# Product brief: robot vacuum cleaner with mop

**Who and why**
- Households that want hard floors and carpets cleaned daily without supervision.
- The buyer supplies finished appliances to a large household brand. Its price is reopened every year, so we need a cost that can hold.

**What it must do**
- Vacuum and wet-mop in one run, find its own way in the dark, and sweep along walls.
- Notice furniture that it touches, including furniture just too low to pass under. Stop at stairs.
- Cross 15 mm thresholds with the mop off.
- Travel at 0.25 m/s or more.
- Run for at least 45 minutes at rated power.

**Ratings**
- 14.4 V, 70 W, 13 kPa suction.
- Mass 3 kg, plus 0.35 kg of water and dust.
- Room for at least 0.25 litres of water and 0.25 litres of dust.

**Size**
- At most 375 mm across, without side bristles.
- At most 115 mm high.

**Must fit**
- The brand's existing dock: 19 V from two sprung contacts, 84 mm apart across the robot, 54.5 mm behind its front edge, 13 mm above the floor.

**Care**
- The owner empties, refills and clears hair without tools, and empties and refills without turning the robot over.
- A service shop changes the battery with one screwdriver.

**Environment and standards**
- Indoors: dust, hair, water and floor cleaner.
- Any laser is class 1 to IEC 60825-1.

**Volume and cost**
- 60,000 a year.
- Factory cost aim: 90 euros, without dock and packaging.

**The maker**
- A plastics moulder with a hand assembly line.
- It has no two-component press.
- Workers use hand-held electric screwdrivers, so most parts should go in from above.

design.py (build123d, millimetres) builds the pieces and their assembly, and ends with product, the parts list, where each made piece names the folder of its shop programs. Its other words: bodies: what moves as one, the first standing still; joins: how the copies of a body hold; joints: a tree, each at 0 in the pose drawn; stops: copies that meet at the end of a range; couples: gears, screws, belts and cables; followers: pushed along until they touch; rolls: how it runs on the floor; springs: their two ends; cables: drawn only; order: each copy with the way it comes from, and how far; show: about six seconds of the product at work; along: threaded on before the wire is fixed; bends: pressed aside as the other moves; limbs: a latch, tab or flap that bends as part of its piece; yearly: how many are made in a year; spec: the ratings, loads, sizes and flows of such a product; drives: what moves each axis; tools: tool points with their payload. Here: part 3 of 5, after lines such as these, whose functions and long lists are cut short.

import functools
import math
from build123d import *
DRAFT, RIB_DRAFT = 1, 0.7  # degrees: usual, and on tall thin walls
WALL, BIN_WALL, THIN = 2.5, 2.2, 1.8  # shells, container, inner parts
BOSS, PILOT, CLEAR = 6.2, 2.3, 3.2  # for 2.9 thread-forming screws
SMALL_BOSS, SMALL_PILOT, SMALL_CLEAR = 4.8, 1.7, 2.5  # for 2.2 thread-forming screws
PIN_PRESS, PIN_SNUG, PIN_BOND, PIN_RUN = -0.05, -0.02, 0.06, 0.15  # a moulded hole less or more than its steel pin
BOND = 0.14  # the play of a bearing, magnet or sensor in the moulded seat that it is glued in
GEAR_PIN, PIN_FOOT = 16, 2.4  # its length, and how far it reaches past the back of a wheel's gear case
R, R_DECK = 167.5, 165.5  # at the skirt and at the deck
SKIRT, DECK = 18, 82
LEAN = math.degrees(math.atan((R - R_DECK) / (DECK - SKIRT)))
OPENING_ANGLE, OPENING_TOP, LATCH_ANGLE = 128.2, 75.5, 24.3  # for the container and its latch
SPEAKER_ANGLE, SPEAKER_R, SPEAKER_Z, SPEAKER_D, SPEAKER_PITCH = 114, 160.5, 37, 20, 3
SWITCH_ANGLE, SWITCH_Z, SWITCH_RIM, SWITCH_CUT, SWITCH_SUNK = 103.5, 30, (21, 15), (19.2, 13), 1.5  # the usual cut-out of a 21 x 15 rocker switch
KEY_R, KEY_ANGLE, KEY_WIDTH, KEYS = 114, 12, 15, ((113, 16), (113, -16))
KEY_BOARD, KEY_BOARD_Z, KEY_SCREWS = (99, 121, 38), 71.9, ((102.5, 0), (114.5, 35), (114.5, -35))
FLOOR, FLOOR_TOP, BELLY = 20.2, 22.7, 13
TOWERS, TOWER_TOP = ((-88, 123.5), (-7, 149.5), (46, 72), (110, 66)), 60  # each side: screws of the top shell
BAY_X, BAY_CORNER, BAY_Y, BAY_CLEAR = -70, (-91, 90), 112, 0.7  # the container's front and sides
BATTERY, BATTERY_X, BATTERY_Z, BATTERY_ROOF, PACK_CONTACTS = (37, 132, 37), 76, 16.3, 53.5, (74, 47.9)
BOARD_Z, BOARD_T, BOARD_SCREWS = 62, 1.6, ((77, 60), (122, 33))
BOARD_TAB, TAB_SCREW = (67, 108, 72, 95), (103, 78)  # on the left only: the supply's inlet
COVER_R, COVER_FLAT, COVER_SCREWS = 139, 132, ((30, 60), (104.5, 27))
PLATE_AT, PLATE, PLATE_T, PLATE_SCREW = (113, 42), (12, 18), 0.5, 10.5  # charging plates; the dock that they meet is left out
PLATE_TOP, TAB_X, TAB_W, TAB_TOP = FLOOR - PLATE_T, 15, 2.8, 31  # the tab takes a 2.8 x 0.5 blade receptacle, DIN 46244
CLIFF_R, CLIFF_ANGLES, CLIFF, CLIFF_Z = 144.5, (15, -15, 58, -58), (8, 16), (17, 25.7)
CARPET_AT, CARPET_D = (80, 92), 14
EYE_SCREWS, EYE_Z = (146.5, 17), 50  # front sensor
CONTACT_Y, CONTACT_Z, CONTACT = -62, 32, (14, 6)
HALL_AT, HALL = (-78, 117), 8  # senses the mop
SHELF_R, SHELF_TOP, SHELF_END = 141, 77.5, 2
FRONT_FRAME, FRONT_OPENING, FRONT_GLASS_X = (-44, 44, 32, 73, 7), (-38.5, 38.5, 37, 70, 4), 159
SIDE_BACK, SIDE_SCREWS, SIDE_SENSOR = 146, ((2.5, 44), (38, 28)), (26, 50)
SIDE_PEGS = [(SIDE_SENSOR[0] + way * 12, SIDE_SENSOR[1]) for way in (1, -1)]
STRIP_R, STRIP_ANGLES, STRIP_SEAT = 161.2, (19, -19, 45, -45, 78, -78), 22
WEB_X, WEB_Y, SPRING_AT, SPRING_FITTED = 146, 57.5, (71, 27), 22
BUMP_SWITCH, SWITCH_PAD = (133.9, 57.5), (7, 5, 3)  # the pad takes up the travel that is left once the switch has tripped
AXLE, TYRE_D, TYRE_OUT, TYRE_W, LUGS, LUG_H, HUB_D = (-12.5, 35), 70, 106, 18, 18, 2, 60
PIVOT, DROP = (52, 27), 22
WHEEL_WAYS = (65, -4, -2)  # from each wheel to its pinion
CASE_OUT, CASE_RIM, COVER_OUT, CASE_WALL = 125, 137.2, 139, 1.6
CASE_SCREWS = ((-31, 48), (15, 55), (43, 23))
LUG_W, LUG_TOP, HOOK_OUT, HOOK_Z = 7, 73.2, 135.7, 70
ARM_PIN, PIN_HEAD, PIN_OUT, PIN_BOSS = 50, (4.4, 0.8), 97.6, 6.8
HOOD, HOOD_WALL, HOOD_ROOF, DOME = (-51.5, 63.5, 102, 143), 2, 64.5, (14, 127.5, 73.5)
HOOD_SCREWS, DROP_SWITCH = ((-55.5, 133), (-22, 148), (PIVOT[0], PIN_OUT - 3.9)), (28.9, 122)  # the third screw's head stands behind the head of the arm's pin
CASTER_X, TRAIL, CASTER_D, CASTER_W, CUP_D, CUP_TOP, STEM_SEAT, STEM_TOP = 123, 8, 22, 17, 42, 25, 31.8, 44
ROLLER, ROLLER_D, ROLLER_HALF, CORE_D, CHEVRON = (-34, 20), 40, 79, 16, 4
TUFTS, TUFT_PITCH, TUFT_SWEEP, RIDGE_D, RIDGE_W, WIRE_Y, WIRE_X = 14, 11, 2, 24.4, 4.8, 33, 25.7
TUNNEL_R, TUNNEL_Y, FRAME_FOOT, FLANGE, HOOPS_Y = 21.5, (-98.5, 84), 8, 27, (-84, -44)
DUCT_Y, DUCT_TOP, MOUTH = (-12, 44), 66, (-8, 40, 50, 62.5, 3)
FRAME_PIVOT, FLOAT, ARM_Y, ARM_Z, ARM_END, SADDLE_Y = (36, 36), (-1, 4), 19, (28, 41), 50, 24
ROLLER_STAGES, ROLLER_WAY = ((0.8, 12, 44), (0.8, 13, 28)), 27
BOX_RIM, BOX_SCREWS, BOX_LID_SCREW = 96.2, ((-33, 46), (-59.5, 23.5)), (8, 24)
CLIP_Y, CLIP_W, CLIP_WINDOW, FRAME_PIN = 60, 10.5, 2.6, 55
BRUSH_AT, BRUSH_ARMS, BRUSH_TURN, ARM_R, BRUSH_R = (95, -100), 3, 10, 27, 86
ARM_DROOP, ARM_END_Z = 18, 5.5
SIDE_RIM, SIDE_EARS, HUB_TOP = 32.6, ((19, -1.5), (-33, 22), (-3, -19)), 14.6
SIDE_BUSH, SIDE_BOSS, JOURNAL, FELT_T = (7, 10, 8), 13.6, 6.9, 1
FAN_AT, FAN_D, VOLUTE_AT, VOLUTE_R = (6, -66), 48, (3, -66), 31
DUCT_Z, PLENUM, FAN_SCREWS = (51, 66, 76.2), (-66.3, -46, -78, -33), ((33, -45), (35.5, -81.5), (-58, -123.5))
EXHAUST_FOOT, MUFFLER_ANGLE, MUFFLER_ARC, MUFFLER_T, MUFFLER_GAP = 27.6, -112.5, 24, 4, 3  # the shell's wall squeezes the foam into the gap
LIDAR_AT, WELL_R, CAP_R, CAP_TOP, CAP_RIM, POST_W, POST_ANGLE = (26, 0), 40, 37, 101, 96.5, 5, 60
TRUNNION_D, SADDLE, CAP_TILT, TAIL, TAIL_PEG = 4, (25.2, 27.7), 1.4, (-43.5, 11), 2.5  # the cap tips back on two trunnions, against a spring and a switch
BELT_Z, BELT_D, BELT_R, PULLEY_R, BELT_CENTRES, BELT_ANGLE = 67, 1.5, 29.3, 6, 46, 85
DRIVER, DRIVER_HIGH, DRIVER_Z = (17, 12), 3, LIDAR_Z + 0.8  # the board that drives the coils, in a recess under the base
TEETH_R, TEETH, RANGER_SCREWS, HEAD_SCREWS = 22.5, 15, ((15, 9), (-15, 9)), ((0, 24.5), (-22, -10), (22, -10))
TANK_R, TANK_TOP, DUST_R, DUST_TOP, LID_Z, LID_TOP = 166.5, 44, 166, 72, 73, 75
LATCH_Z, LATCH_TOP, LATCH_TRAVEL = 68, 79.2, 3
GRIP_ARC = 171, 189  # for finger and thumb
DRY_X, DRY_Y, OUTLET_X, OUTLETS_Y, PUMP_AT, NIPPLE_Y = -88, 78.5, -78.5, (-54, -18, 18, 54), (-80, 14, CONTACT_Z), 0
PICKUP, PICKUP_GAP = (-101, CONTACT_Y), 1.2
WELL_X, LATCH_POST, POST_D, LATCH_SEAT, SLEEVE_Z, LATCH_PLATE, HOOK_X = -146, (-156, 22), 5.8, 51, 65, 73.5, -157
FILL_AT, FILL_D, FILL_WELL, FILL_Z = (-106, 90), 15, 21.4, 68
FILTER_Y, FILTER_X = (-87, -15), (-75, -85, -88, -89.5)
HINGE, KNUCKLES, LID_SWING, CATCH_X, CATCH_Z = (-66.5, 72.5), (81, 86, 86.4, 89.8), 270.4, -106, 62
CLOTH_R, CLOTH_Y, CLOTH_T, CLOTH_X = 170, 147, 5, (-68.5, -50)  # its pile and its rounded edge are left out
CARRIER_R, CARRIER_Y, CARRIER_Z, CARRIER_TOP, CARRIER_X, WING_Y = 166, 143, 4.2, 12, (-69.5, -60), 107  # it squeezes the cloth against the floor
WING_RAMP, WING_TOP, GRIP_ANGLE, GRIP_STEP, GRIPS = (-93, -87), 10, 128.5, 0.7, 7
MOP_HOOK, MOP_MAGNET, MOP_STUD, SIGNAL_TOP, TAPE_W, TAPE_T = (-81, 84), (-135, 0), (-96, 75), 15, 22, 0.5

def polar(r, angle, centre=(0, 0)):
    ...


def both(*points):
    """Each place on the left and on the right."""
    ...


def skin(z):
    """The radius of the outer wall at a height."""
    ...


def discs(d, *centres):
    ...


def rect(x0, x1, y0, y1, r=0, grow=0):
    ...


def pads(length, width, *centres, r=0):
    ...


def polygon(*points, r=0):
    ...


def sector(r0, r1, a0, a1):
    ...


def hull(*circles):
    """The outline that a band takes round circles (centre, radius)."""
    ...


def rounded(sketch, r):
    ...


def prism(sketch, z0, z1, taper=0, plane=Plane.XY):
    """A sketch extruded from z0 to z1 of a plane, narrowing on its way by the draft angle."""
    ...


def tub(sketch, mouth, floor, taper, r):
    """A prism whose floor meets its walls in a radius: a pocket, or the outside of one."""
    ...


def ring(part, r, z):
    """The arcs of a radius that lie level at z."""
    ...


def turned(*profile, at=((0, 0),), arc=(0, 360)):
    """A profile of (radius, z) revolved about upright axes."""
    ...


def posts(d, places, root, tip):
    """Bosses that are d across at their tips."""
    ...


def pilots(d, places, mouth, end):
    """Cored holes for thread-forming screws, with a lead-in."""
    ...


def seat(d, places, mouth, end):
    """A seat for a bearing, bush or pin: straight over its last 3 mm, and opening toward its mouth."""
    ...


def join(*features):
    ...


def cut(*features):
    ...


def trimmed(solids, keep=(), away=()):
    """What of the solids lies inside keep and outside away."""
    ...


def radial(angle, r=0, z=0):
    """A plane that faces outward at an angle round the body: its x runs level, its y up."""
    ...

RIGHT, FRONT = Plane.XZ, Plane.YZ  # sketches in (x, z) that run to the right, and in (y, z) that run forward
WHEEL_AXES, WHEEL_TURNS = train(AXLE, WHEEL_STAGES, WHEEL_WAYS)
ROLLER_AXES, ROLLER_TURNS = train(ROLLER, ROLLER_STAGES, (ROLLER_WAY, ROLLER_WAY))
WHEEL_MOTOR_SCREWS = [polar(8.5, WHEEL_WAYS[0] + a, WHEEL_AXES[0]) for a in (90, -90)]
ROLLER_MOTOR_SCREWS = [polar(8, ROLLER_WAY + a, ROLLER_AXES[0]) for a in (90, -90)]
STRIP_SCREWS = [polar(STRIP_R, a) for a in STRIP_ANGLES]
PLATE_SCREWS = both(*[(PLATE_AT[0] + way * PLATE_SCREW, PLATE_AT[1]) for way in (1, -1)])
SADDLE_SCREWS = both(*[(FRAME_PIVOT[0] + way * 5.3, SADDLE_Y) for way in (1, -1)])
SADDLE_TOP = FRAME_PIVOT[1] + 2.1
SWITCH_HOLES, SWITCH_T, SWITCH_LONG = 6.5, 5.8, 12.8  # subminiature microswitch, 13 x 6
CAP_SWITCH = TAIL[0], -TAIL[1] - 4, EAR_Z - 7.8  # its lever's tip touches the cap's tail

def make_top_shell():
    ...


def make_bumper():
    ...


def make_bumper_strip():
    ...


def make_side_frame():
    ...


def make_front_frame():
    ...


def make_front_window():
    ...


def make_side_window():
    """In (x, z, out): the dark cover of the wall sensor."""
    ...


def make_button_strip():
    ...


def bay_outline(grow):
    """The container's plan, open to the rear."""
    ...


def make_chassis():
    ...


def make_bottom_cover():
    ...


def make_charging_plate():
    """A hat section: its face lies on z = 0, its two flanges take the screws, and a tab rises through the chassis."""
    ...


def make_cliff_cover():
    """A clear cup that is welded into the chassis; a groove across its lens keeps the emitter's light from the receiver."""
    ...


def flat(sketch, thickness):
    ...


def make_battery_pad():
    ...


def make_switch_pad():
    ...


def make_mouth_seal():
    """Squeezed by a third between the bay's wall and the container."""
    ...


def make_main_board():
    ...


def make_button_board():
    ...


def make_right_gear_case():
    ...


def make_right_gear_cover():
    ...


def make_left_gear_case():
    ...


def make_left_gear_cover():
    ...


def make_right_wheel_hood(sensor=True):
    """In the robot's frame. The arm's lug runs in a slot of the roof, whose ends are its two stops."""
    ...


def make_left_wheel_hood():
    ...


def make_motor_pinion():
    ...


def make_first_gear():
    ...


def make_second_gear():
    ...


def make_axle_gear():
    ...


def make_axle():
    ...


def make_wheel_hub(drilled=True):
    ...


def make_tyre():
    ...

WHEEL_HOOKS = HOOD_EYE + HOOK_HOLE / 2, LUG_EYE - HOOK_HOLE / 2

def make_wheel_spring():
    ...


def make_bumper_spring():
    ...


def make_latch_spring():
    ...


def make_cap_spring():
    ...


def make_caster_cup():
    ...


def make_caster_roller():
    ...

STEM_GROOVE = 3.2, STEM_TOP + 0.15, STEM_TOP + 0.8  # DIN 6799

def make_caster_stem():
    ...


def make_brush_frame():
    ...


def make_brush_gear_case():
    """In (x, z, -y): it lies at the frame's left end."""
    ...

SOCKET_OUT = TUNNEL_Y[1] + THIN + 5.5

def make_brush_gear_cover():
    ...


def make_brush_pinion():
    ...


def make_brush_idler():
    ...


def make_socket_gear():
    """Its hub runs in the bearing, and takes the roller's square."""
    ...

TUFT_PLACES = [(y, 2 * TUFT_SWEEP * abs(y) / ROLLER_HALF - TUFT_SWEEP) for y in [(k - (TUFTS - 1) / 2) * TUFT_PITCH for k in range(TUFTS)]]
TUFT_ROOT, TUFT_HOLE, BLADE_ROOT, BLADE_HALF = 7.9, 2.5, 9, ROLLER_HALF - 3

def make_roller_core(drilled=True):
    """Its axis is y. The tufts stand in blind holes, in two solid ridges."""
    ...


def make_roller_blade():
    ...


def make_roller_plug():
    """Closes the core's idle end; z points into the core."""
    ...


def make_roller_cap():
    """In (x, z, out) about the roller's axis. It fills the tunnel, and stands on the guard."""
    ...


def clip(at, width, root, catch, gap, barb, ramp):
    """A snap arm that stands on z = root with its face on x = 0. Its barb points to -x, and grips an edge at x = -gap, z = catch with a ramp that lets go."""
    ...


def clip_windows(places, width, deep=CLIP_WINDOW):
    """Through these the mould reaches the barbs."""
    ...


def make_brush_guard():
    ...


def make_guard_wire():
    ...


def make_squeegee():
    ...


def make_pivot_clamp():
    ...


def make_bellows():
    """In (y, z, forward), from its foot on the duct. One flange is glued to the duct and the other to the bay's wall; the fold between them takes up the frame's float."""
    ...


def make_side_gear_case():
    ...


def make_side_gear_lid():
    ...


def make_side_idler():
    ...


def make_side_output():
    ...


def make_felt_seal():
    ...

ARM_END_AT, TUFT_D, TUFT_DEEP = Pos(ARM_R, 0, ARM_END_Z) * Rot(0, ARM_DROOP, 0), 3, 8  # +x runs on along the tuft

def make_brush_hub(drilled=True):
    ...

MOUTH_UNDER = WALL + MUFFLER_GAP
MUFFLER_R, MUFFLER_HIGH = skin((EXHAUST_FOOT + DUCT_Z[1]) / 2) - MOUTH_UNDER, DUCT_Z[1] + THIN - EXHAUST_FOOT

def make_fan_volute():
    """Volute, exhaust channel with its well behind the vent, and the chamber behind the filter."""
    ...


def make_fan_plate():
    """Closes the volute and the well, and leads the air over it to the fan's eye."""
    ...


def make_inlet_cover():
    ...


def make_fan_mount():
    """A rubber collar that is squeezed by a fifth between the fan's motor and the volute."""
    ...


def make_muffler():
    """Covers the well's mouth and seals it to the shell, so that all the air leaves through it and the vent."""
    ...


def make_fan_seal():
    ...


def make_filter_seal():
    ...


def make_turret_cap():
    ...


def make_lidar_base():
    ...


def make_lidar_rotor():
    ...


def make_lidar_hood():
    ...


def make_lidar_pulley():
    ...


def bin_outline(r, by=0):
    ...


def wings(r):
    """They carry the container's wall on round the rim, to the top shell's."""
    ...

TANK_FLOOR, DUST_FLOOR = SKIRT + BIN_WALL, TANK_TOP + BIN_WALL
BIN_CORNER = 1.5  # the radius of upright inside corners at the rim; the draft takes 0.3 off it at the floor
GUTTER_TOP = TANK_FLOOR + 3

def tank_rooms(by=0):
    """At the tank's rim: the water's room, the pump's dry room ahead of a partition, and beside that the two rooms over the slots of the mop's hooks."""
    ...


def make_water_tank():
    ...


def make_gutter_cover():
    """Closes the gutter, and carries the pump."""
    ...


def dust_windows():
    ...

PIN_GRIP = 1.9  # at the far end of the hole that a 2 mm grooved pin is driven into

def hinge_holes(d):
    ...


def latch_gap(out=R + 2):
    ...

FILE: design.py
def make_dust_box():
    with BuildPart() as p:
        join(prism(bin_outline(DUST_R) + wings(DUST_R), DUST_TOP, TANK_TOP, RIB_DRAFT), prism(wings(DUST_R) - bay_outline(0.4), DUST_TOP, LID_TOP))
        # knuckles of the lid, and the lips that its catches grip
        knuckle = discs(5.2, HINGE) + polygon((BAY_X - 1, DUST_TOP), (BAY_X - 1, HINGE[1] - 3.2), (HINGE[0], HINGE[1] - 2.6), (HINGE[0], DUST_TOP))
        join(*[prism(knuckle, side * KNUCKLES[0], side * KNUCKLES[1], 0, RIGHT) for side in (1, -1)])
        join(prism(pads(12, 2, *both((CATCH_X, BAY_Y - 0.1))), DUST_TOP, CATCH_Z, DRAFT))
        # the dust's room, the latch's well, the water's filler and the filter's holder
        rooms = bin_outline(DUST_R, BIN_WALL) - rect(WELL_X - 1.8, WELL_X - 0.3, -R, R)
        cut(tub(rounded(rooms, BIN_CORNER) - discs(FILL_WELL + 4.2, FILL_AT), DUST_TOP, DUST_FLOOR, RIB_DRAFT, BIN_WALL / 2))
        inside = prism(bin_outline(DUST_R, 1), TANK_TOP, DECK)
        holder = Sketch()
        for y, way in zip(FILTER_Y, (-1, 1)):
            holder += rect(BAY_X, FILTER_X[-1] - 2, y, y + 1.9 * way) + rect(FILTER_X[-1] - 2, FILTER_X[-1], y - 2.5 * way, y + way) + rect(BAY_X, FILTER_X[0], y - 1.9 * way, y + way)
        join(trimmed(prism(holder, DUST_FLOOR, DUST_TOP, RIB_DRAFT), inside))
        guides = both(LATCH_POST)
        join(prism(discs(POST_D, *guides), LATCH_PLATE + 2.05, DUST_FLOOR, -0.55), prism(pads(9.4, 1.3, *guides) + pads(1.3, 9.4, *guides), DUST_FLOOR, LATCH_SEAT, DRAFT))
        cut(pilots(PILOT, guides, LATCH_PLATE + 2.05, LATCH_PLATE - 6), prism(discs(2.8, *guides), LATCH_PLATE - 8, TANK_TOP, -RIB_DRAFT))
        cut(tub(discs(FILL_WELL + 0.15, FILL_AT), DUST_TOP, FILL_Z, DRAFT, BIN_WALL / 2), prism(discs(FILL_D, FILL_AT), FILL_Z - 2, FILL_Z))
        cut(tub(discs(FILL_WELL + 0.55, FILL_AT), TANK_TOP, FILL_Z - 2, RIB_DRAFT, BIN_WALL / 2))
        cut(latch_gap())
        # the tongue that locates it on the tank for welding
        join(prism(tank_rooms(0.15) - bin_outline(TANK_R, BIN_WALL + 1.35), TANK_TOP, TANK_TOP - 1.5))
        cut(dust_windows(), *hinge_holes(PIN_GRIP))
    return p.part


def lid_outline(by=0):
    return bin_outline(DUST_R, by) & rect(WELL_X - THIN + by, 0, -R, R)


LID_CLIP, LID_WINDOW = (8.5, -LID_Z, 0.05 - CATCH_Z, 0.5, 0.7, 40), 1.9  # they hang upside down
LID_CLIPS = [Pos(CATCH_X, side * (BAY_Y + 1.25)) * Rot(0, 0, side * 90) * Rot(180, 0, 0) for side in (1, -1)]


def make_bin_lid():
    """It folds right over, so that no stop can be levered off."""
    with BuildPart() as p:
        with BuildSketch(Plane.XY.offset(LID_Z)):
            add(bin_outline(DUST_R) - rect(-R, WELL_X - THIN, -70.5, 70.5) + pads(12, 5, *both((CATCH_X, BAY_Y + 0.25))))
            add(discs(FILL_D + 5, FILL_AT) + pads(LID_CLIP[0] + 0.6, LID_WINDOW, *both((CATCH_X, BAY_Y + 1.25 - LID_WINDOW / 2))), mode=Mode.SUBTRACT)
        extrude(amount=LID_TOP - LID_Z)
        # knuckles, and two catches that click in when it is pressed down on its seal
        knuckle = discs(2 * (LID_TOP - HINGE[1]), HINGE) + rect(BAY_X - 1, HINGE[0], LID_Z, LID_TOP)
        join(*[prism(knuckle, side * KNUCKLES[2], side * KNUCKLES[3], 0, RIGHT) for side in (1, -1)])
        join(*[clip(at, *LID_CLIP) for at in LID_CLIPS])
        cut(*hinge_holes(2 + PIN_RUN))
    return p.part


def make_lid_seal():
    over_filter = rect(FILTER_X[-1] - 2, BAY_X - 1, FILTER_Y[0] - 2, FILTER_Y[1] + 2)
    round_filler = discs(FILL_WELL + 6, FILL_AT) + rect(FILL_AT[0] - 3, FILL_AT[0] + 3, FILL_AT[1], BAY_Y)
    return flat(lid_outline(0.1) - (lid_outline(3.3) - over_filter - round_filler) - discs(FILL_WELL - 1, FILL_AT), 1.5)


def make_fill_plug():
    """Its bead snaps under the filler's web. A pinhole lets air in as the pump draws water out."""
    r = FILL_D / 2
    with BuildPart() as p:
        join(turned((0, 0), (r - 1.6, 0), (r - 1.5, -5), (r - 0.4, -5), (r + 0.5, -2.8), (r + 0.2, -2.1), (r + 0.2, 0), (r + 2, 0), (r + 2, 2), (0, 2)))
        join(prism(pads(1.8, 10, (0, 0)), 2, 6, DRAFT))
        cut(prism(discs(0.8, (3.5, 0)), 0, 2))
    return p.part


def make_inlet_flap():
    return flat(rect(MOUTH[0] - 1.5, MOUTH[1] + 1.5, MOUTH[2] - 1.5, MOUTH[3] + 6, 2), 0.5)


FILTER_SIZE = FILTER_Y[1] - FILTER_Y[0] - 0.2, DUST_TOP - DUST_FLOOR


def make_filter_foam():
    return flat(pads(*FILTER_SIZE, (0, 0), r=1), FILTER_X[1] - FILTER_X[2])


def make_latch():
    outer, plate = R_DECK + 0.1, LATCH_PLATE + 2
    with BuildPart() as p:
        bar = turned((outer + 0.3, LATCH_Z), (outer, LATCH_TOP - 0.4), (outer - 0.4, LATCH_TOP), (outer - 1.8, LATCH_TOP), (outer - 2, plate), (outer - 2, LATCH_PLATE), (outer - 1.8, LATCH_Z), arc=(150, 210))
        join(trimmed(bar + prism(discs(2 * outer - 3) & rect(-R, WELL_X - 2.6, -50, 50), LATCH_PLATE, plate), prism(sector(100, R + 5, 180 - LATCH_ANGLE, 180 + LATCH_ANGLE), LATCH_Z, DECK, DRAFT)))
        fillet(ring(p.part, outer - 2, LATCH_PLATE) + ring(p.part, outer - 2, plate), 0.8)
        join(turned((outer - 1, LATCH_Z), (outer + 1.4, LATCH_Z), (outer + 1.4, LATCH_Z + 1.6), (outer - 1, LATCH_Z + 2.4), arc=GRIP_ARC))  # for the thumb
        # the hook, with its lead-in, and the sleeves that slide on the box's posts
        join(trimmed(prism(polygon((HOOK_X, plate), (HOOK_X + 6, plate), (HOOK_X + 1, LATCH_TOP - 0.3), (HOOK_X + 0.07, LATCH_TOP - 0.3)), -20, 20, 0, RIGHT), prism(rect(-R, 0, -9, 9), plate, DECK, DRAFT)))
        join(posts(POST_D + 3, both(LATCH_POST), LATCH_PLATE, SLEEVE_Z))
        cut(prism(discs(POST_D + 0.3, *both(LATCH_POST)), plate, SLEEVE_Z, -0.6))
    return p.part


# ---------------------------------------------------------------- mop

def mop_outline(r, half, fronts):
    return discs(2 * r) & (rect(-R - 10, fronts[0], -half, half) + [rect(fronts[0] - 1, fronts[1], side * WING_Y, side * half) for side in (1, -1)])


def carrier_outline(by=0):
    return mop_outline(CARRIER_R - by, CARRIER_Y - by, [x - by for x in CARRIER_X])


def carrier_bed(by, front):
    return discs(2 * (CARRIER_R - by)) & rect(-R, front, by - CARRIER_Y, CARRIER_Y - by)


def over_wings(by):
    """The room above the carrier, whose rim ramps down to its wings."""
    return prism(polygon((-R, CARRIER_TOP - by), (WING_RAMP[0], CARRIER_TOP - by), (WING_RAMP[1], WING_TOP - by), (0, WING_TOP - by), (0, DECK), (-R, DECK)), -R, R, 0, RIGHT)


MOP_HOOKS = [Pos(MOP_HOOK[0], side * MOP_HOOK[1]) * Rot(0, 0, -90 * side) for side in (1, -1)]
MOP_CLIP = 8.6, CARRIER_Z + TAPE_T + THIN, TANK_FLOOR + 0.05, 0.2, 0.8, 45
DRIP_HOLES = [(OUTLET_X, y) for y in OUTLETS_Y]


def make_mop_carrier():
    low = CARRIER_Z + TAPE_T
    top = low + THIN
    with BuildPart() as p:
        join(prism(carrier_outline(), low, CARRIER_TOP, 5))
        chamfer(p.faces().sort_by(Axis.Z)[-1].edges(), 0.8)
        grips = [side * (GRIP_ANGLE - k * GRIP_STEP) for k in range(GRIPS) for side in (1, -1)]
        join(*[prism(pads(2, 1.2, (CARRIER_R - 0.7, 0)).moved(Rot(0, 0, a)), low, WING_TOP + 0.5, 2 * DRAFT) for a in grips])
        # a raised, hollow rim with ribs round a flat bed; studs and hooks for the tank, and the magnets' seats
        cut(over_wings(0), tub(rounded(carrier_bed(17.8, CARRIER_X[0] - 2.2), 1.2), CARRIER_TOP + 0.2, top, 2 * DRAFT, THIN / 2))
        rim = carrier_outline(2) - carrier_bed(15.6, 0) - rect(CARRIER_X[0] - 2, 0, -CARRIER_Y + 15.6, CARRIER_Y - 15.6)
        rim += [rect(CARRIER_X[0] - 0.2, CARRIER_X[1] - 2, side * (WING_Y + 2), side * (CARRIER_Y - 2)) for side in (1, -1)]
        rim -= [rect(0, R, -0.5, 0.5).moved(Rot(0, 0, a)) for a in range(124, 240, 7)]
        for pocket in rounded(rim, 1.2).faces():
            roof = CARRIER_TOP if pocket.center().X < WING_RAMP[0] else WING_TOP
            cut(trimmed(tub(pocket, low, roof - THIN, 2 * DRAFT, THIN / 2), away=over_wings(THIN - 0.1)))
        join(prism(carrier_bed(TAPE_W + 0.5, CARRIER_X[0] - TAPE_W - 0.5), low, CARRIER_Z), posts(7, both(MOP_STUD), top, SKIRT))
        join(prism(rect(0.05 - CARRIER_R, 1.6 - CARRIER_R, -1.9, 1.9), low, CARRIER_Z))  # the gate's tab
        for at, tip in ((MOP_MAGNET, SKIRT), (HALL_AT, SIGNAL_TOP)):
            join(posts(9.4, [at], top, tip))
            cut(prism(discs(6.4, at), CARRIER_Z, tip - 4.6, DRAFT), seat(6 + BOND, [at], tip, tip - 3))
        cut(prism(discs(4, *both(MOP_STUD)), CARRIER_Z, SKIRT - 1.6, DRAFT))
        cut(prism(clip_windows(MOP_HOOKS, MOP_CLIP[0]) + discs(4, *DRIP_HOLES), low, top))
        join(*[clip(at, *MOP_CLIP) for at in MOP_HOOKS])
    return p.part


def make_hook_tape():
    """Holds the cloth all round: along its leading edge, under both wings and at the rear, where a notch clears the carrier's gate."""
    return flat(rounded(carrier_outline(0.5), 2) - rounded(carrier_bed(TAPE_W, CARRIER_X[0] - TAPE_W), 1) - discs(6, *DRIP_HOLES) - discs(8, (-CARRIER_R, 0)), TAPE_T)


def make_mop_cloth():
    return flat(rounded(mop_outline(CLOTH_R, CLOTH_Y, CLOTH_X), 7), CLOTH_T)


HEM = CLOTH_X[1] - CARRIER_X[1] - 0.4, CLOTH_Y - WING_Y - 2


def make_mop_hem():
    return flat(pads(*HEM, (0, 0), r=4), 6)


# ---------------------------------------------------------------- bought parts

def screw(d, length, head, high, pointed):
    """A pan head with a cross recess."""
    tip, cone = (0.1 * d, 0.8 * d) if pointed else (0.38 * d, 0.12 * d)
    with BuildPart() as p:
        join(turned((0, -length), (tip, -length), (d / 2, cone - length), (d / 2, 0), (head / 2, 0), (head / 2, 0.55 * high), (0.32 * head, high), (0, high)))
        cut(prism(pads(0.5 * head, 0.13 * head, (0, 0)) + pads(0.13 * head, 0.5 * head, (0, 0)), 0.4 * high, high))
    return p.part


def make_tapping_screw(d, length):
    return screw(d, length, 1.9 * d, 0.83 * d, True)


def make_machine_screw(d, length):
    return screw(d, length, *{2: (4, 1.6), 2.5: (5, 2.1), 3: (5.6, 2.4)}[d], False)


def make_pin(d, length):
    with BuildPart() as p:
        Cylinder(d / 2, length, align=(Align.CENTER, Align.CENTER, Align.MIN))
        chamfer(p.edges().filter_by(GeomType.CIRCLE), 0.1 * d)
    return p.part


def make_arm_pin():
    head, high = PIN_HEAD
    with BuildPart() as p:
        join(turned((0, -high), (head / 2, -high), (head / 2, 0), (1.5, 0), (1.5, ARM_PIN - 0.4), (1.1, ARM_PIN), (0, ARM_PIN)))
    return p.part


def make_grooved_pin():
    """ISO 8746, 2 x 8, as it sits once driven."""
    with BuildPart() as p:
        join(turned((0, -8), (0.76, -8), (1, -7.4), (1, 0), (1.75, 0), (1.5, 0.6), (0.8, 1.1), (0, 1.2)))
    return p.part


def make_magnet():
    with BuildPart() as p:
        Cylinder(3, 3, align=(Align.CENTER, Align.CENTER, Align.MIN))
        chamfer(p.edges().filter_by(GeomType.CIRCLE), 0.15)
    return p.part


def make_ring(bore, outside, width, edge=0.2):
    """A bush, a washer or one ring of a bearing."""
    with BuildPart() as p:
        with BuildSketch():
            Circle(outside / 2)
            Circle(bore / 2, mode=Mode.SUBTRACT)
        extrude(amount=width)
        if edge:
            chamfer(p.edges().filter_by(GeomType.CIRCLE).group_by(SortBy.RADIUS)[-1], edge)
    return p.part


def make_e_clip():
    return flat(discs(7) - discs(3.2) - polygon((0, -1.35), (4, -1.9), (4, 1.9), (0, 1.35)), 0.6)


MOTORS = {  # can, length, boss, its height, shaft, its length, terminals, screws, their pitch circle, rear shaft
    "wheel": (24.4, 30.8, 6.4, 1.7, 2, 10.5, 2.5, 3, 17, 6.5), "roller": (27.7, 37.8, 10, 2, 2.3, 12, 5, 2.5, 16, 0),
    "side": (24.4, 18.2, 6, 1.2, 2, 8, 2.5, 2, 17, 0), "lidar": (24.4, 12.3, 6, 1.2, 2, 8, 2.5, 2, 17, 0)}


def make_motor(kind):
    """A brushed motor's can; its front lies on z = 0, its screws on x."""
    can, long, boss, high, shaft, _, terminals, thread, circle, rear = MOTORS[kind]
    with BuildPart() as p:
        join(turned((0, high), (boss / 2, high), (boss / 2, 0), (can / 2 - 0.8, 0), (can / 2, -0.8), (can / 2, 2.5 - long), (can / 2 - 0.5, 2.5 - long), (can / 2 - 0.5, -long), (0, -long)))
        join(prism(pads(2.4, 0.5, *both((0, 0.36 * can))), -long, -long - terminals))
        cut(prism(discs(shaft + 0.04), high, -long if rear else -4), prism(discs(thread, (circle / 2, 0), (-circle / 2, 0)), 0, -3))
    return p.part


def make_motor_shaft(kind):
    _, long, _, _, shaft, reach, *_, rear = MOTORS[kind]
    back = -long - rear if rear else -3.9
    with BuildPart() as p:
        join(turned((0, back), (shaft / 2, back), (shaft / 2, reach - 0.2), (shaft / 2 - 0.2, reach), (0, reach)))
    return p.part


def make_encoder_board():
    """Soldered on the motor's terminals, with a Hall switch beside the disc."""
    with BuildPart() as p:
        join(prism(discs(23) - discs(4) - pads(2.5, 0.6, *both((0, 0.36 * MOTORS["wheel"][0]))), 0, -1.2), prism(pads(1.6, 4, (8.4, 0)) + pads(3.4, 9, (-9, 0)), -1.2, -5))
    return p.part


def make_encoder_disc():
    return make_ring(2 + PIN_BOND, 13, 3)


def make_switch_case():
    """Subminiature microswitch: it lies on z = 0, with its lever to +y."""
    with BuildPart() as p:
        join(prism(rect(-SWITCH_LONG / 2, SWITCH_LONG / 2, -1.5, 5) - discs(2, (SWITCH_HOLES / 2, 0), (-SWITCH_HOLES / 2, 0)), 0, SWITCH_T), prism(pads(0.5, 3.5, *[(x, -3.25) for x in (-5.08, 0, 5.08)]), 2.3, 3.5))
        cut(prism(discs(1.3, LEVER_HINGE), 1.2, 4.6))
    return p.part


LEVER_HINGE, LEVER_SWING = (-5.4, 5.3), 10.5


def make_switch_lever():
    with BuildPart() as p:
        with Locations(Pos(*LEVER_HINGE) * Rot(0, 0, 12.5)):
            join(prism(discs(1.2) + rect(0, 10.8, -0.15, 0.15), 1.3, 4.5))
    return p.part


def make_power_switch():
    with BuildPart() as p:
        join(prism(pads(*SWITCH_RIM, (0, 0), r=1), 0, SWITCH_SUNK), prism(pads(SWITCH_CUT[0] - 0.3, SWITCH_CUT[1] - 0.3, (0, 0)), 0, -12.5), prism(pads(0.8, 3, (0, 0), (7, 0)), -12.5, -16))
        end = SWITCH_CUT[0] / 2 - 0.2
        with PolarLocations(0, 2):  # barbs
            join(prism(polygon((end, -1.3), (end + 0.75, -2.2), (end, -8)), -2.8, 2.8, 0, RIGHT))
        cut(prism(pads(15.4, 10, (0, 0)), SWITCH_SUNK, -5))
    return p.part


def make_power_rocker():
    with BuildPart() as p:
        join(prism(polygon((-6.6, -3), (6.6, -3), (7.2, 0.7), (0, 1.2), (-7.2, 2.2)), -4.95, 4.95, 0, RIGHT))
    return p.part


def make_key_switch():
    with BuildPart() as p:
        join(prism(pads(6, 6, (0, 0)), 0, 3.5), prism(discs(3.5), 3.5, 5))
    return p.part


def make_battery():
    """Eight 18650 cells, two by two and two long, in a sleeve. A nose carries its contact pads, so that it is changed from below without a plug."""
    with BuildPart() as p:
        join(prism(rect(-BATTERY[0] / 2, BATTERY[0] / 2, 0, BATTERY[2], 9), -BATTERY[1] / 2, BATTERY[1] / 2, 0, RIGHT))
        join(prism(pads(CONTACT[1] - 0.4, CONTACT[0] - 0.4, (PACK_CONTACTS[0] - BATTERY_X, PACK_CONTACTS[1]), r=1), BATTERY[2], BATTERY[2] + 2.2))
        chamfer(p.faces().sort_by(Axis.Z)[-1].edges(), 0.8)
    return p.part


FAN_Z = DUCT_Z[0] + THIN + 1


def make_fan_body():
    """Brushless motor, base, diffuser vanes and shroud; its base lies on z = 0."""
    r = FAN_D / 2
    with BuildPart() as p:
        join(turned((0, -21), (14, -21), (15, -20), (15, 0), (r, 0), (r, 1), (1.55, 1), (1.55, -8), (0, -8)), turned((13, 9), (r, 9), (r, 10.9), (13, 10.9)))
        with PolarLocations(r - 1.6, 9):
            join(prism(rect(-0.4, 0.4, -3, 3).moved(Rot(0, 0, 15)), 1, 9))
    return p.part

def make_fan_impeller():
    r = FAN_D / 2 - 3.5
    with BuildPart() as p:
        join(turned((0, -7.9), (1.5, -7.9), (1.5, 1.3), (r, 1.3), (r, 2.1), (5, 2.4), (2.5, 7), (0, 7)), turned((12, 7.9), (r, 7.9), (r, 8.6), (12, 8.6)))
        with PolarLocations(14, 9):
            join(prism(rect(-6.5, 6.5, -0.4, 0.4).moved(Rot(0, 0, 40)), 2, 8))
    return p.part


def make_ranger():
    """Laser, lens and image sensor on their board, looking to -y; it stands on z = 0."""
    with BuildPart() as p:
        join(prism(rect(-19, 19, 4, 14, 2) - discs(SMALL_CLEAR, *RANGER_SCREWS), 0, 1.6), prism(rect(-11.5, 11.5, -12, 8, 1), 0, 16))
        join(prism(discs(8, (-6.5, 12)), 12, 26, 0, RIGHT), prism(discs(6, (7.5, 12)), 12, 25, 0, RIGHT))
    return p.part


def make_coil_driver():
    """Oscillator for the lidar's fixed coil and amplifier for its photodiode; it hangs under z = 0"""
    with BuildPart() as p:
        join(prism(pads(*DRIVER, (0, 0), r=1), 0, -1), prism(pads(DRIVER[0] - 4, DRIVER[1] - 4, (0, 0)), -1, -DRIVER_HIGH))
    return p.part


def make_optical_fork():
    with BuildPart() as p:
        join(prism(pads(4 - BOND, 7 - BOND, (0, 0)), -2.5, 2), prism(pads(4 - BOND, 2 - BOND, *both((0, 2.5))), -2.5, -6.5), prism(pads(7, 7, (0, 0)), 2, 3))
    return p.part


def make_lidar_belt():
    slope = math.degrees(math.acos((BELT_R - PULLEY_R) / BELT_CENTRES))
    with BuildPart() as p:
        with BuildSketch(Plane((*polar(BELT_R, slope), 0), z_dir=(*polar(1, slope - 90), 0))):
            Circle(BELT_D / 2)
        sweep(path=hull(((0, 0), BELT_R), ((BELT_CENTRES, 0), PULLEY_R)).wire())
    return p.part


def make_cliff_sensor():
    """Emitter and receiver in a black holder; z = 0 is the top of its cover."""
    with BuildPart() as p:
        join(prism(pads(CLIFF[0] - 2.4 - BOND, CLIFF[1] - 2.4 - BOND, (0, 0), r=0.5), -3, 0), prism(pads(CLIFF[0] - 1, CLIFF[1] - 1, (0, 0)), 0, 1.2), prism(discs(4, *both((0, 4.1))), -3, -7))
        join(prism(pads(4, 8, (0, 0)), 1.2, 5))
    return p.part


def make_wall_sensor():
    with BuildPart() as p:
        join(prism(pads(30, 16, SIDE_SENSOR, r=1) - discs(2, *SIDE_PEGS), 0, 1.6), prism(pads(9, 6, SIDE_SENSOR, r=1), 1.6, 5))
    return p.part


def make_front_sensor():
    """Two line lasers, camera and two dock receivers in one bar; it stands on z = 0."""
    with BuildPart() as p:
        join(prism(rect(-6.5, 4, -30, 30, 2), 0, 16), prism(discs(7, (0, 8)) + discs(5, *[(y, 8) for y in (-25, -9, 9, 25)]), 4, 5.2, 0, FRONT))
        cut(prism(discs(CLEAR, *both((0, EYE_SCREWS[1]))), 0, 2), prism(discs(6.2, *both((0, EYE_SCREWS[1]))), 2, 16))
    return p.part


def make_carpet_sensor():
    with BuildPart() as p:
        join(prism(discs(CARPET_D), 0, BELLY + 0.5 - FLOOR_TOP), prism(discs(CARPET_D + 3), 0, 2))
    return p.part


def make_speaker():
    r = SPEAKER_D / 2
    with BuildPart() as p:
        join(turned((0, -0.8), (r - 1.5, -0.4), (r - 1.5, 0), (r, 0), (r, -2.4), (5.5, -2.6), (5.5, -4), (0, -4)))
    return p.part


def make_contact_block(wall, pins, count=2, pitch=7):
    """Poles in an insulator that is glued into a window from behind; its face lies on z = 0. Spring pins are drawn pressed half way through their stroke of 2"""
    poles = [((k - (count - 1) / 2) * pitch, 0) for k in range(count)]
    with BuildPart() as p:
        join(prism(pads(CONTACT[0] - BOND, CONTACT[1] - BOND, (0, 0), r=1), 0, -wall), prism(pads(CONTACT[0] + 3, CONTACT[1] + 2, (0, 0), r=1), -wall, -wall - 1.2))
        join(prism(discs(1.5, *poles), -wall - 1.2, -wall - 2.9))
        if pins:
            join(prism(discs(1.5, *poles), 0, pins))
    return p.part


def make_pump():
    """A diaphragm pump on its motor; it lies along y, with its two barbs to -y."""
    with BuildPart() as p:
        join(prism(discs(13), 0, -32, 0, RIGHT), prism(discs(2.5, (3, 0), (-3, 0)), 0, 5, 0, RIGHT), prism(pads(0.5, 2, (3.5, 0), (-3.5, 0)), -32, -34, 0, RIGHT))
        cut(prism(discs(1.2, (3, 0), (-3, 0)), -4, 5, 0, RIGHT), prism(pads(6, 1.2, (0, 0)), -4, -3, 0, RIGHT))
    return p.part


def hose(*points, radius=4.4):
    """Silicone tube 2 x 4, laid through points."""
    with BuildPart() as p:
        with BuildLine() as path:
            FilletPolyline(*points, radius=radius)
        with BuildSketch(Plane(points[0], z_dir=Vector(points[1]) - Vector(points[0]))):
            Circle(1.98)
            Circle(1, mode=Mode.SUBTRACT)
        sweep(path=path.wire())
    return p.part


def make_suction_tube():
    x, y, z = PUMP_AT
    return hose((x - 3, y - 0.5, z), (x - 3, CONTACT_Y, z), (*PICKUP, z), (*PICKUP, TANK_FLOOR + PICKUP_GAP), radius=(4.8, 7))


def make_delivery_tube():
    x, y, z = PUMP_AT
    return hose((x + 3, y - 0.5, z), (x + 3, NIPPLE_Y, z), (x + 3, NIPPLE_Y, GUTTER_TOP + 1.4))


def make_hepa_filter():
    """Pleated paper in a frame."""
    wide, high = FILTER_SIZE
    deep, pleats = FILTER_X[0] - FILTER_X[1], 16
    zigzag = [((k / (2 * pleats) - 0.5) * (wide - 2), 1 + (deep - 2.6) * (k % 2)) for k in range(2 * pleats + 1)]
    with BuildPart() as p:
        join(prism(pads(wide, high, (0, 0)) - pads(wide - 4, high - 4, (0, 0)), 0, deep), prism(polygon(*zigzag, *[(x, z + 1) for x, z in zigzag[::-1]]), 1 - high / 2, high / 2 - 1, 0, RIGHT))
    return p.part


def make_filter_mesh():
    wide, high = FILTER_SIZE
    with BuildPart() as p:
        join(prism(pads(wide, high, (0, 0)), 0, FILTER_X[2] - FILTER_X[3]))
        with GridLocations(wide / 8 - 0.4, high / 3 - 0.8, 8, 3):
            cut(prism(pads(wide / 8 - 1.6, high / 3 - 2, (0, 0)), 0, 2))
    return p.part


def make_mop_sensor():
    with BuildPart() as p:
        join(prism(pads(HALL, HALL, (0, 0)), 0, 1.6), prism(pads(4, 6, (0, 0)), 1.6, 5))
    return p.part


def make_blade_receptacle():
    """In its insulating sleeve, with rolled lips that spring onto the tab; its mouth lies on z = 0."""
    with BuildPart() as p:
        join(prism(pads(2.6, 5, (0, 0), r=0.6), 0, 8), prism(discs(2.6), 8, 13))
        cut(prism(pads(PLATE_T - 0.08, TAB_W + 0.02, (0, 0)), 0, 7))
    return p.part


def make_roller_tuft():
    """Nylon filaments that spread from their root along +x."""
    long, deep = math.sqrt((ROLLER_D / 2) ** 2 - (TUFT_SWEEP + 0.8) ** 2) - TUFT_ROOT, RIDGE_D / 2 - TUFT_ROOT
    with BuildPart() as p:
        join(prism(discs(TUFT_HOLE + 0.09), 0, deep + 0.8, 0, FRONT))
        with Locations(*[Pos(deep - 0.7, 0) * Rot(0, 0, a) for a in (-20, -10, 0, 10, 20)]):
            join(prism(rect(1.1, long - deep + 0.6, -0.5, 0.5), -0.7, 0.7))
    return p.part


def make_brush_tuft():
    """A fan of nylon filaments about a point just inside the arm's end. They leave the arm straight, and the floor bends them level."""
    root, low = ARM_END_AT * Pos(0.5, 0, 0), 0.35
    x, _, z = root.position
    with BuildPart() as filament:
        with BuildLine() as path:
            FilletPolyline((x, 0, z), (x + (z - low) / math.tan(math.radians(ARM_DROOP)), 0, low), (BRUSH_R, 0, low), radius=90)
        with BuildSketch(Plane(root * FRONT.location)):
            Rectangle(0.6, 0.6)
        sweep(path=path.wire())
    with BuildPart() as p:
        join([solid.moved(ARM_END_AT) for solid in prism(discs(TUFT_D + 0.04), 0.5 - TUFT_DEEP, 1.5, 0, FRONT)])
        with Locations(*[Pos(ARM_R - 6, 0, 0.3 * (k % 2)) * Rot(0, 0, 2 * (k - 4)) * Pos(6 - ARM_R, 0) for k in range(9)]):
            add(filament.part)
    return p.part


# ---------------------------------------------------------------- places

SIDES = (-1, 1)  # right, left
FLIP = Rot(180, 0, 0)


def across(side, at, out, turn=0):
    """On an axis across the robot at (x, z), so far out from the middle plane, with its z pointing outward."""
    return Pos(at[0], side * out, at[1]) * Rot(-90 * side, 0, 0) * Rot(0, 0, -side * turn)


def upright(at, z, turn=0, centre=(0, 0)):
    return Pos(centre[0] + at[0], centre[1] + at[1], z) * Rot(0, 0, turn)


def leaning(x, z, angle):
    """For pieces drawn in (y, z, forward) that lie on a drafted wall through (x, z)."""
    return Pos(x, 0, z) * Rot(0, angle, 0) * FRONT.location * Pos(0, -z, 0)


def switch_place(x, y, z):
    """A microswitch on its seat, with its lever forward and the lever's tip outward."""
    return Pos(x, y, z + SWITCH_T / 2) * Rot(0, 0, -90) * Rot(0, 180 * (y > 0), 0) * Pos(0, 0, -SWITCH_T / 2)


SWITCHES = (*DROP_SWITCH, HOOD_ROOF), (*BUMP_SWITCH, FLOOR_TOP)
SWITCH_PLACES = [switch_place(x, side * y, z) for x, y, z in SWITCHES for side in SIDES] + [Pos(*LIDAR_AT) * Pos(*CAP_SWITCH) * FRONT.location * Pos(0, 0, -SWITCH_T / 2)]
MUFFLER_PLACE = Rot(0, 0, MUFFLER_ANGLE) * Pos(skin(EXHAUST_FOOT) - MOUTH_UNDER - 0.05, 0, EXHAUST_FOOT) * Rot(0, -LEAN, 0) * Pos(-MUFFLER_R, 0) * Rot(0, 0, MUFFLER_ARC / 2)
TAB_AT, RECEPTACLE_Z, CAP_SPRING_AT = (PLATE_AT[0] + TAB_X + PLATE_T / 2, PLATE_AT[1]), TAB_TOP - 6.5, (LIDAR_AT[0] + TAIL[0], TAIL[1])
POWER_PLACE = radial(SWITCH_ANGLE, skin(SWITCH_Z) - SWITCH_SUNK, SWITCH_Z).location
ROLLER_PLACES = [Pos(ROLLER[0], 0, ROLLER[1]) * Rot(0, half, 0) for half in (0, 180)]
CLIFF_PLACES = [Rot(0, 0, a) * Pos(CLIFF_R, 0) for a in CLIFF_ANGLES]
CASTER_AXLE = CASTER_X - TRAIL, CASTER_D / 2
CASE_FLOOR, BOX_FLOOR, SIDE_LID = CASE_OUT + THIN, TUNNEL_Y[1] + THIN, SIDE_RIM + THIN
FILTER_AT = (FILTER_Y[0] + FILTER_Y[1]) / 2, DUST_FLOOR + FILTER_SIZE[1] / 2
BOARD_TOP = BOARD_Z + BOARD_T
LOW_LANE, MID_LANE, HIGH_LANE = 75, 76.3, 77.6  # cables cross over the board at these heights
PLUG_Z = BOARD_TOP + 4.7  # the wires of a VH plug

if __name__ == "__main__":
    top_shell, bumper, bumper_strip, button_strip = make_top_shell(), make_bumper(), make_bumper_strip(), make_button_strip()
    side_frame, front_frame, side_window, front_window = make_side_frame(), make_front_frame(), make_side_window(), make_front_window()
    chassis, bottom_cover, charging_plate, cliff_cover = make_chassis(), make_bottom_cover(), make_charging_plate(), make_cliff_cover()
    battery_pad, switch_pad, muffler, main_board, button_board = make_battery_pad(), make_switch_pad(), make_muffler(), make_main_board(), make_button_board()
    right_gear_case, right_gear_cover, right_wheel_hood = make_right_gear_case(), make_right_gear_cover(), make_right_wheel_hood()
    left_gear_case, left_gear_cover, left_wheel_hood = make_left_gear_case(), make_left_gear_cover(), make_left_wheel_hood()
    motor_pinion, first_gear, second_gear, axle_gear = make_motor_pinion(), make_first_gear(), make_second_gear(), make_axle_gear()
    axle, wheel_hub, tyre = make_axle(), make_wheel_hub(), make_tyre()
    wheel_spring, bumper_spring, latch_spring, cap_spring = make_wheel_spring(), make_bumper_spring(), make_latch_spring(), make_cap_spring()
    caster_cup, caster_roller, caster_stem = make_caster_cup(), make_caster_roller(), make_caster_stem()
    brush_frame, brush_gear_case, brush_gear_cover = make_brush_frame(), make_brush_gear_case(), make_brush_gear_cover()
    brush_pinion, brush_idler, socket_gear = make_brush_pinion(), make_brush_idler(), make_socket_gear()
    roller_core, roller_blade, roller_plug, roller_cap = make_roller_core(), make_roller_blade(), make_roller_plug(), make_roller_cap()
    brush_guard, guard_wire, squeegee, pivot_clamp, bellows = make_brush_guard(), make_guard_wire(), make_squeegee(), make_pivot_clamp(), make_bellows()
    side_gear_case, side_gear_lid, side_idler, side_output = make_side_gear_case(), make_side_gear_lid(), make_side_idler(), make_side_output()
    felt_seal, brush_hub = make_felt_seal(), make_brush_hub()
    fan_volute, fan_plate, inlet_cover = make_fan_volute(), make_fan_plate(), make_inlet_cover()
    fan_mount, fan_seal, filter_seal, mouth_seal = make_fan_mount(), make_fan_seal(), make_filter_seal(), make_mouth_seal()
    turret_cap, lidar_base, lidar_rotor, lidar_hood, lidar_pulley = make_turret_cap(), make_lidar_base(), make_lidar_rotor(), make_lidar_hood(), make_lidar_pulley()
    water_tank, gutter_cover, dust_box, bin_lid, latch = make_water_tank(), make_gutter_cover(), make_dust_box(), make_bin_lid(), make_latch()
    lid_seal, fill_plug, inlet_flap, filter_foam = make_lid_seal(), make_fill_plug(), make_inlet_flap(), make_filter_foam()
    mop_carrier, hook_tape, mop_cloth, mop_hem = make_mop_carrier(), make_hook_tape(), make_mop_cloth(), make_mop_hem()

    wheel_motor, roller_motor, side_motor, lidar_motor = make_motor("wheel"), make_motor("roller"), make_motor("side"), make_motor("lidar")
    wheel_shaft, roller_shaft, side_shaft, lidar_shaft = make_motor_shaft("wheel"), make_motor_shaft("roller"), make_motor_shaft("side"), make_motor_shaft("lidar")
    encoder_board, encoder_disc, switch_case, switch_lever = make_encoder_board(), make_encoder_disc(), make_switch_case(), make_switch_lever()
    power_switch, power_rocker, key_switch, battery = make_power_switch(), make_power_rocker(), make_key_switch(), make_battery()
    fan_body, fan_impeller, ranger, optical_fork, lidar_belt = make_fan_body(), make_fan_impeller(), make_ranger(), make_optical_fork(), make_lidar_belt()
    cliff_sensor, wall_sensor, front_sensor, carpet_sensor = make_cliff_sensor(), make_wall_sensor(), make_front_sensor(), make_carpet_sensor()
    speaker, contact_pins, contact_pads, pump = make_speaker(), make_contact_block(BIN_WALL, 1.1), make_contact_block(BIN_WALL, 0), make_pump()
    suction_tube, delivery_tube, hepa_filter, filter_mesh = make_suction_tube(), make_delivery_tube(), make_hepa_filter(), make_filter_mesh()
    pack_contacts, magnet, lid_pin = make_contact_block(0.8, 0.2, 5, 2.5), make_magnet(), make_grooved_pin()
    mop_sensor, blade_receptacle = make_mop_sensor(), make_blade_receptacle()
    roller_tuft, brush_tuft, e_clip = make_roller_tuft(), make_brush_tuft(), make_e_clip()
    axle_bush, roller_bush, side_bush, washer = make_ring(4, 8, 4), make_ring(3, 6, 4), make_ring(*SIDE_BUSH), make_ring(3.2, 9, 0.8, 0)
    socket_inner, socket_outer = make_ring(10, 12.9, 5, 0), make_ring(13.3, 19, 5, 0.3)
    lidar_inner, lidar_outer = make_ring(20, 23.8, 7, 0), make_ring(24.2, 32, 7, 0.3)
    fixed_coil, turning_coil, coil_driver = make_ring(7, 14, 6), make_ring(7, 15.9, 3), make_coil_driver()
    gear_pin, arm_pin, frame_pin, roller_pin, caster_pin = make_pin(2, GEAR_PIN), make_arm_pin(), make_pin(4, FRAME_PIN), make_pin(3, 16), make_pin(3, 24)
    screw_29x6, screw_29x8, screw_29x9, screw_29x22 = make_tapping_screw(2.9, 6.5), make_tapping_screw(2.9, 8), make_tapping_screw(2.9, 9.5), make_tapping_screw(2.9, 22)
    screw_19x9, screw_22x5, screw_22x6, screw_22x9 = make_tapping_screw(1.9, 9.5), make_tapping_screw(2.2, 5), make_tapping_screw(2.2, 6.5), make_tapping_screw(2.2, 9.5)
    screw_m2, screw_m25, screw_m3 = make_machine_screw(2, 4), make_machine_screw(2.5, 4), make_machine_screw(3, 4)

    assembly = Compound(children=[
        Pos() * chassis,  # Chassis-1
        Pos() * top_shell,  # Top shell-1
        Pos() * bottom_cover,  # Bottom cover-1
        *[upright(at, TOWER_TOP - 2) * FLIP * screw_29x9 for at in both(*TOWERS)],  # Shell screw
        *[upright(at, FLOOR - THIN) * FLIP * screw_29x9 for at in both(*COVER_SCREWS)],  # Cover screw
        Pos() * button_strip,  # Button strip-1
        Pos(0, 0, KEY_BOARD_Z) * button_board,  # Button board-1
        *[upright(at, KEY_BOARD_Z + BOARD_T) * key_switch for at in KEYS],  # Key switch
        *[upright(at, KEY_BOARD_Z) * FLIP * screw_22x6 for at in KEY_SCREWS],  # Button board screw
        Pos(0, 0, BOARD_Z) * main_board,  # Main board-1
        *[upright(at, BOARD_TOP) * screw_29x8 for at in (*both(*BOARD_SCREWS), TAB_SCREW)],  # Main board screw
        Pos(BATTERY_X, 0, BATTERY_Z) * battery,  # Battery-1
        upright(PACK_CONTACTS, BATTERY_ROOF + 2.2, 90) * FLIP * pack_contacts,  # Pack contacts-1
        Pos(BATTERY_X, 0, BELLY + THIN) * battery_pad,  # Battery pad-1
        *[upright(at, BELLY) * charging_plate for at in both(PLATE_AT)],  # Charging plate
        *[upright(at, PLATE_TOP) * FLIP * screw_22x5 for at in PLATE_SCREWS],  # Plate screw
        *[upright(at, RECEPTACLE_Z) * blade_receptacle for at in both(TAB_AT)],  # Blade receptacle
        POWER_PLACE * power_switch,  # Power switch-1
        POWER_PLACE * power_rocker,  # Power rocker-1
        radial(SPEAKER_ANGLE, SPEAKER_R, SPEAKER_Z).location * speaker,  # Speaker-1
        *[place * cliff_cover for place in CLIFF_PLACES],  # Cliff cover
        *[place * Pos(0, 0, CLIFF_Z[1]) * cliff_sensor for place in CLIFF_PLACES],  # Cliff sensor
        upright(CARPET_AT, FLOOR_TOP) * carpet_sensor,  # Carpet sensor-1
        Pos(EYE_SCREWS[0], 0, EYE_Z) * front_sensor,  # Front sensor-1
        *[upright(at, EYE_Z + 2) * screw_29x9 for at in both(EYE_SCREWS)],  # Front sensor screw
        RIGHT.location * side_window,  # Side window-1
        RIGHT.location * Pos(0, 0, SIDE_BACK + 1) * wall_sensor,  # Wall sensor-1
        *[across(-1, at, SIDE_BACK + 2) * screw_22x6 for at in SIDE_SCREWS],  # Side window screw
        *[place * switch_case for place in SWITCH_PLACES],  # Microswitch
        *[place * switch_lever for place in SWITCH_PLACES],  # Microswitch lever
        *[Pos(x, side * (y - SWITCH_HOLES / 2), z + SWITCH_T) * screw_19x9 for x, y, z in SWITCHES for side in SIDES],  # Switch screw
        Pos(BAY_X + 0.9, CONTACT_Y, CONTACT_Z) * FRONT.location * FLIP * contact_pins,  # Contact pins-1
        upright(HALL_AT, FLOOR_TOP) * mop_sensor,  # Mop sensor-1
        leaning(BAY_X + BAY_CLEAR, FLOOR_TOP, RIB_DRAFT) * Pos(0, 0, -2) * mouth_seal,  # Mouth seal-1

        Pos() * bumper,  # Bumper-1
        Pos() * bumper_strip,  # Bumper strip-1
        *[upright(at, STRIP_SEAT - 1.8) * FLIP * screw_22x6 for at in STRIP_SCREWS],  # Strip screw
        *[leaning(WEB_X - 0.6, SHELF_TOP - 1, -RIB_DRAFT) * Pos(side * (WEB_Y + 4.2), FLOOR_TOP + 3.4, -SWITCH_PAD[2]) * switch_pad for side in SIDES],  # Switch pad
        Pos() * side_frame,  # Side frame-1
        Pos() * front_frame,  # Front frame-1
        Pos(FRONT_GLASS_X, 0, 0) * FRONT.location * front_window,  # Front window-1
        *[Pos(WEB_X - SPRING_FITTED, side * SPRING_AT[0], SPRING_AT[1]) * FRONT.location * bumper_spring for side in SIDES],  # Bumper spring

        Pos() * right_wheel_hood,  # Right wheel hood-1
        Pos() * left_wheel_hood,  # Left wheel hood-1
        *[upright(at, FLOOR_TOP + 2) * screw_29x9 for at in both(*HOOD_SCREWS)],  # Hood screw
        *[across(side, PIVOT, PIN_OUT) * arm_pin for side in SIDES],  # Arm pin
        *[Pos(WHEEL_HOOKS[0], side * HOOK_OUT, HOOK_Z) * FRONT.location * wheel_spring for side in SIDES],  # Wheel spring
        RIGHT.location * right_gear_case,  # Right gear case-1
        RIGHT.location * right_gear_cover,  # Right gear cover-1
        RIGHT.location * left_gear_case,  # Left gear case-1
        RIGHT.location * left_gear_cover,  # Left gear cover-1
        *[across(side, at, COVER_OUT - 0.6) * screw_22x9 for side in SIDES for at in CASE_SCREWS],  # Gear case screw
        *[across(side, AXLE, out) * axle_bush for side in SIDES for out in (CASE_FLOOR - 4, CASE_RIM - 4)],  # Axle bush
        *[across(side, at, CASE_OUT - PIN_FOOT) * gear_pin for side in SIDES for at in WHEEL_AXES[1:3]],  # Gear pin
        *[across(side, WHEEL_AXES[0], CASE_OUT, WHEEL_WAYS[0] + 90) * wheel_motor for side in SIDES],  # Wheel motor
        *[across(side, WHEEL_AXES[0], CASE_OUT) * wheel_shaft for side in SIDES],  # Wheel motor shaft
        *[across(side, at, CASE_FLOOR) * screw_m3 for side in SIDES for at in WHEEL_MOTOR_SCREWS],  # Wheel motor screw
        *[across(side, WHEEL_AXES[0], CASE_OUT - MOTORS["wheel"][1], WHEEL_WAYS[0] + 90) * encoder_board for side in SIDES],  # Encoder board
        *[across(side, WHEEL_AXES[0], CASE_OUT - MOTORS["wheel"][1] - 6) * encoder_disc for side in SIDES],  # Encoder disc
        *[across(side, WHEEL_AXES[0], CASE_FLOOR + 1.5, WHEEL_TURNS[0]) * motor_pinion for side in SIDES],  # Wheel pinion
        *[across(side, WHEEL_AXES[1], CASE_FLOOR + 2.3, WHEEL_TURNS[1]) * first_gear for side in SIDES],  # First gear
        *[across(side, WHEEL_AXES[2], CASE_RIM - 0.4, WHEEL_TURNS[2]) * FLIP * second_gear for side in SIDES],  # Second gear
        *[across(side, AXLE, CASE_FLOOR + 0.5) * axle_gear for side in SIDES],  # Axle gear
        *[across(side, AXLE, TYRE_OUT) * axle for side in SIDES],  # Axle
        *[across(side, AXLE, TYRE_OUT) * wheel_hub for side in SIDES],  # Wheel hub
        *[across(side, AXLE, TYRE_OUT) * tyre for side in SIDES],  # Tyre

        Pos(CASTER_X, 0) * caster_cup,  # Caster cup-1
        Pos(CASTER_X, 0) * caster_stem,  # Caster stem-1
        Pos(CASTER_X, 0, STEM_GROOVE[1] + 0.02) * e_clip,  # Caster clip-1
        across(1, CASTER_AXLE, -12) * caster_pin,  # Caster pin-1
        across(1, CASTER_AXLE, 0) * caster_roller,  # Caster roller-1

        Pos() * brush_frame,  # Brush frame-1
        across(1, FRAME_PIVOT, -FRAME_PIN / 2) * frame_pin,  # Frame pin-1
        *[Pos(FRAME_PIVOT[0], side * SADDLE_Y, SADDLE_TOP) * pivot_clamp for side in SIDES],  # Pivot clamp
        *[upright(at, SADDLE_TOP + 2) * screw_29x9 for at in SADDLE_SCREWS],  # Clamp screw
        leaning(ROLLER[0] - TUNNEL_R - THIN, ROLLER[1], DRAFT) * bellows,  # Bellows-1
        RIGHT.location * brush_gear_case,  # Brush gear case-1
        RIGHT.location * brush_gear_cover,  # Brush gear cover-1
        *[across(1, at, BOX_RIM + THIN) * screw_29x22 for at in BOX_SCREWS],  # Brush gearbox screw
        across(1, BOX_LID_SCREW, BOX_RIM + THIN) * screw_29x9,  # Brush cover screw-1
        across(1, ROLLER_AXES[0], TUNNEL_Y[1], ROLLER_WAY + 90) * roller_motor,  # Roller motor-1
        across(1, ROLLER_AXES[0], TUNNEL_Y[1]) * roller_shaft,  # Roller motor shaft-1
        *[across(1, at, BOX_FLOOR) * screw_m25 for at in ROLLER_MOTOR_SCREWS],  # Roller motor screw
        across(1, ROLLER_AXES[0], BOX_RIM - 5.3, ROLLER_TURNS[0]) * brush_pinion,  # Brush pinion-1
        across(1, ROLLER_AXES[1], TUNNEL_Y[1] + 0.1) * gear_pin,  # Brush idler pin-1
        across(1, ROLLER_AXES[1], BOX_RIM - 0.5, ROLLER_TURNS[1]) * FLIP * brush_idler,  # Brush idler-1
        across(1, ROLLER, SOCKET_OUT) * FLIP * socket_gear,  # Socket gear-1
        across(1, ROLLER, TUNNEL_Y[1] - 3.5) * socket_outer,  # Socket bearing outer-1
        across(1, ROLLER, TUNNEL_Y[1] - 3.5) * socket_inner,  # Socket bearing inner-1
        ROLLER_PLACES[0] * roller_core,  # Roller core-1
        *[place * roller_blade for place in ROLLER_PLACES],  # Roller blade
        *[place * Pos(TUFT_ROOT, y, z) * roller_tuft for place in ROLLER_PLACES for y, z in TUFT_PLACES],  # Roller tuft
        across(1, ROLLER, -ROLLER_HALF) * roller_plug,  # Roller plug-1
        across(1, ROLLER, -ROLLER_HALF - 9.5) * roller_pin,  # Roller pin-1
        across(-1, ROLLER, 0) * roller_cap,  # Roller cap-1
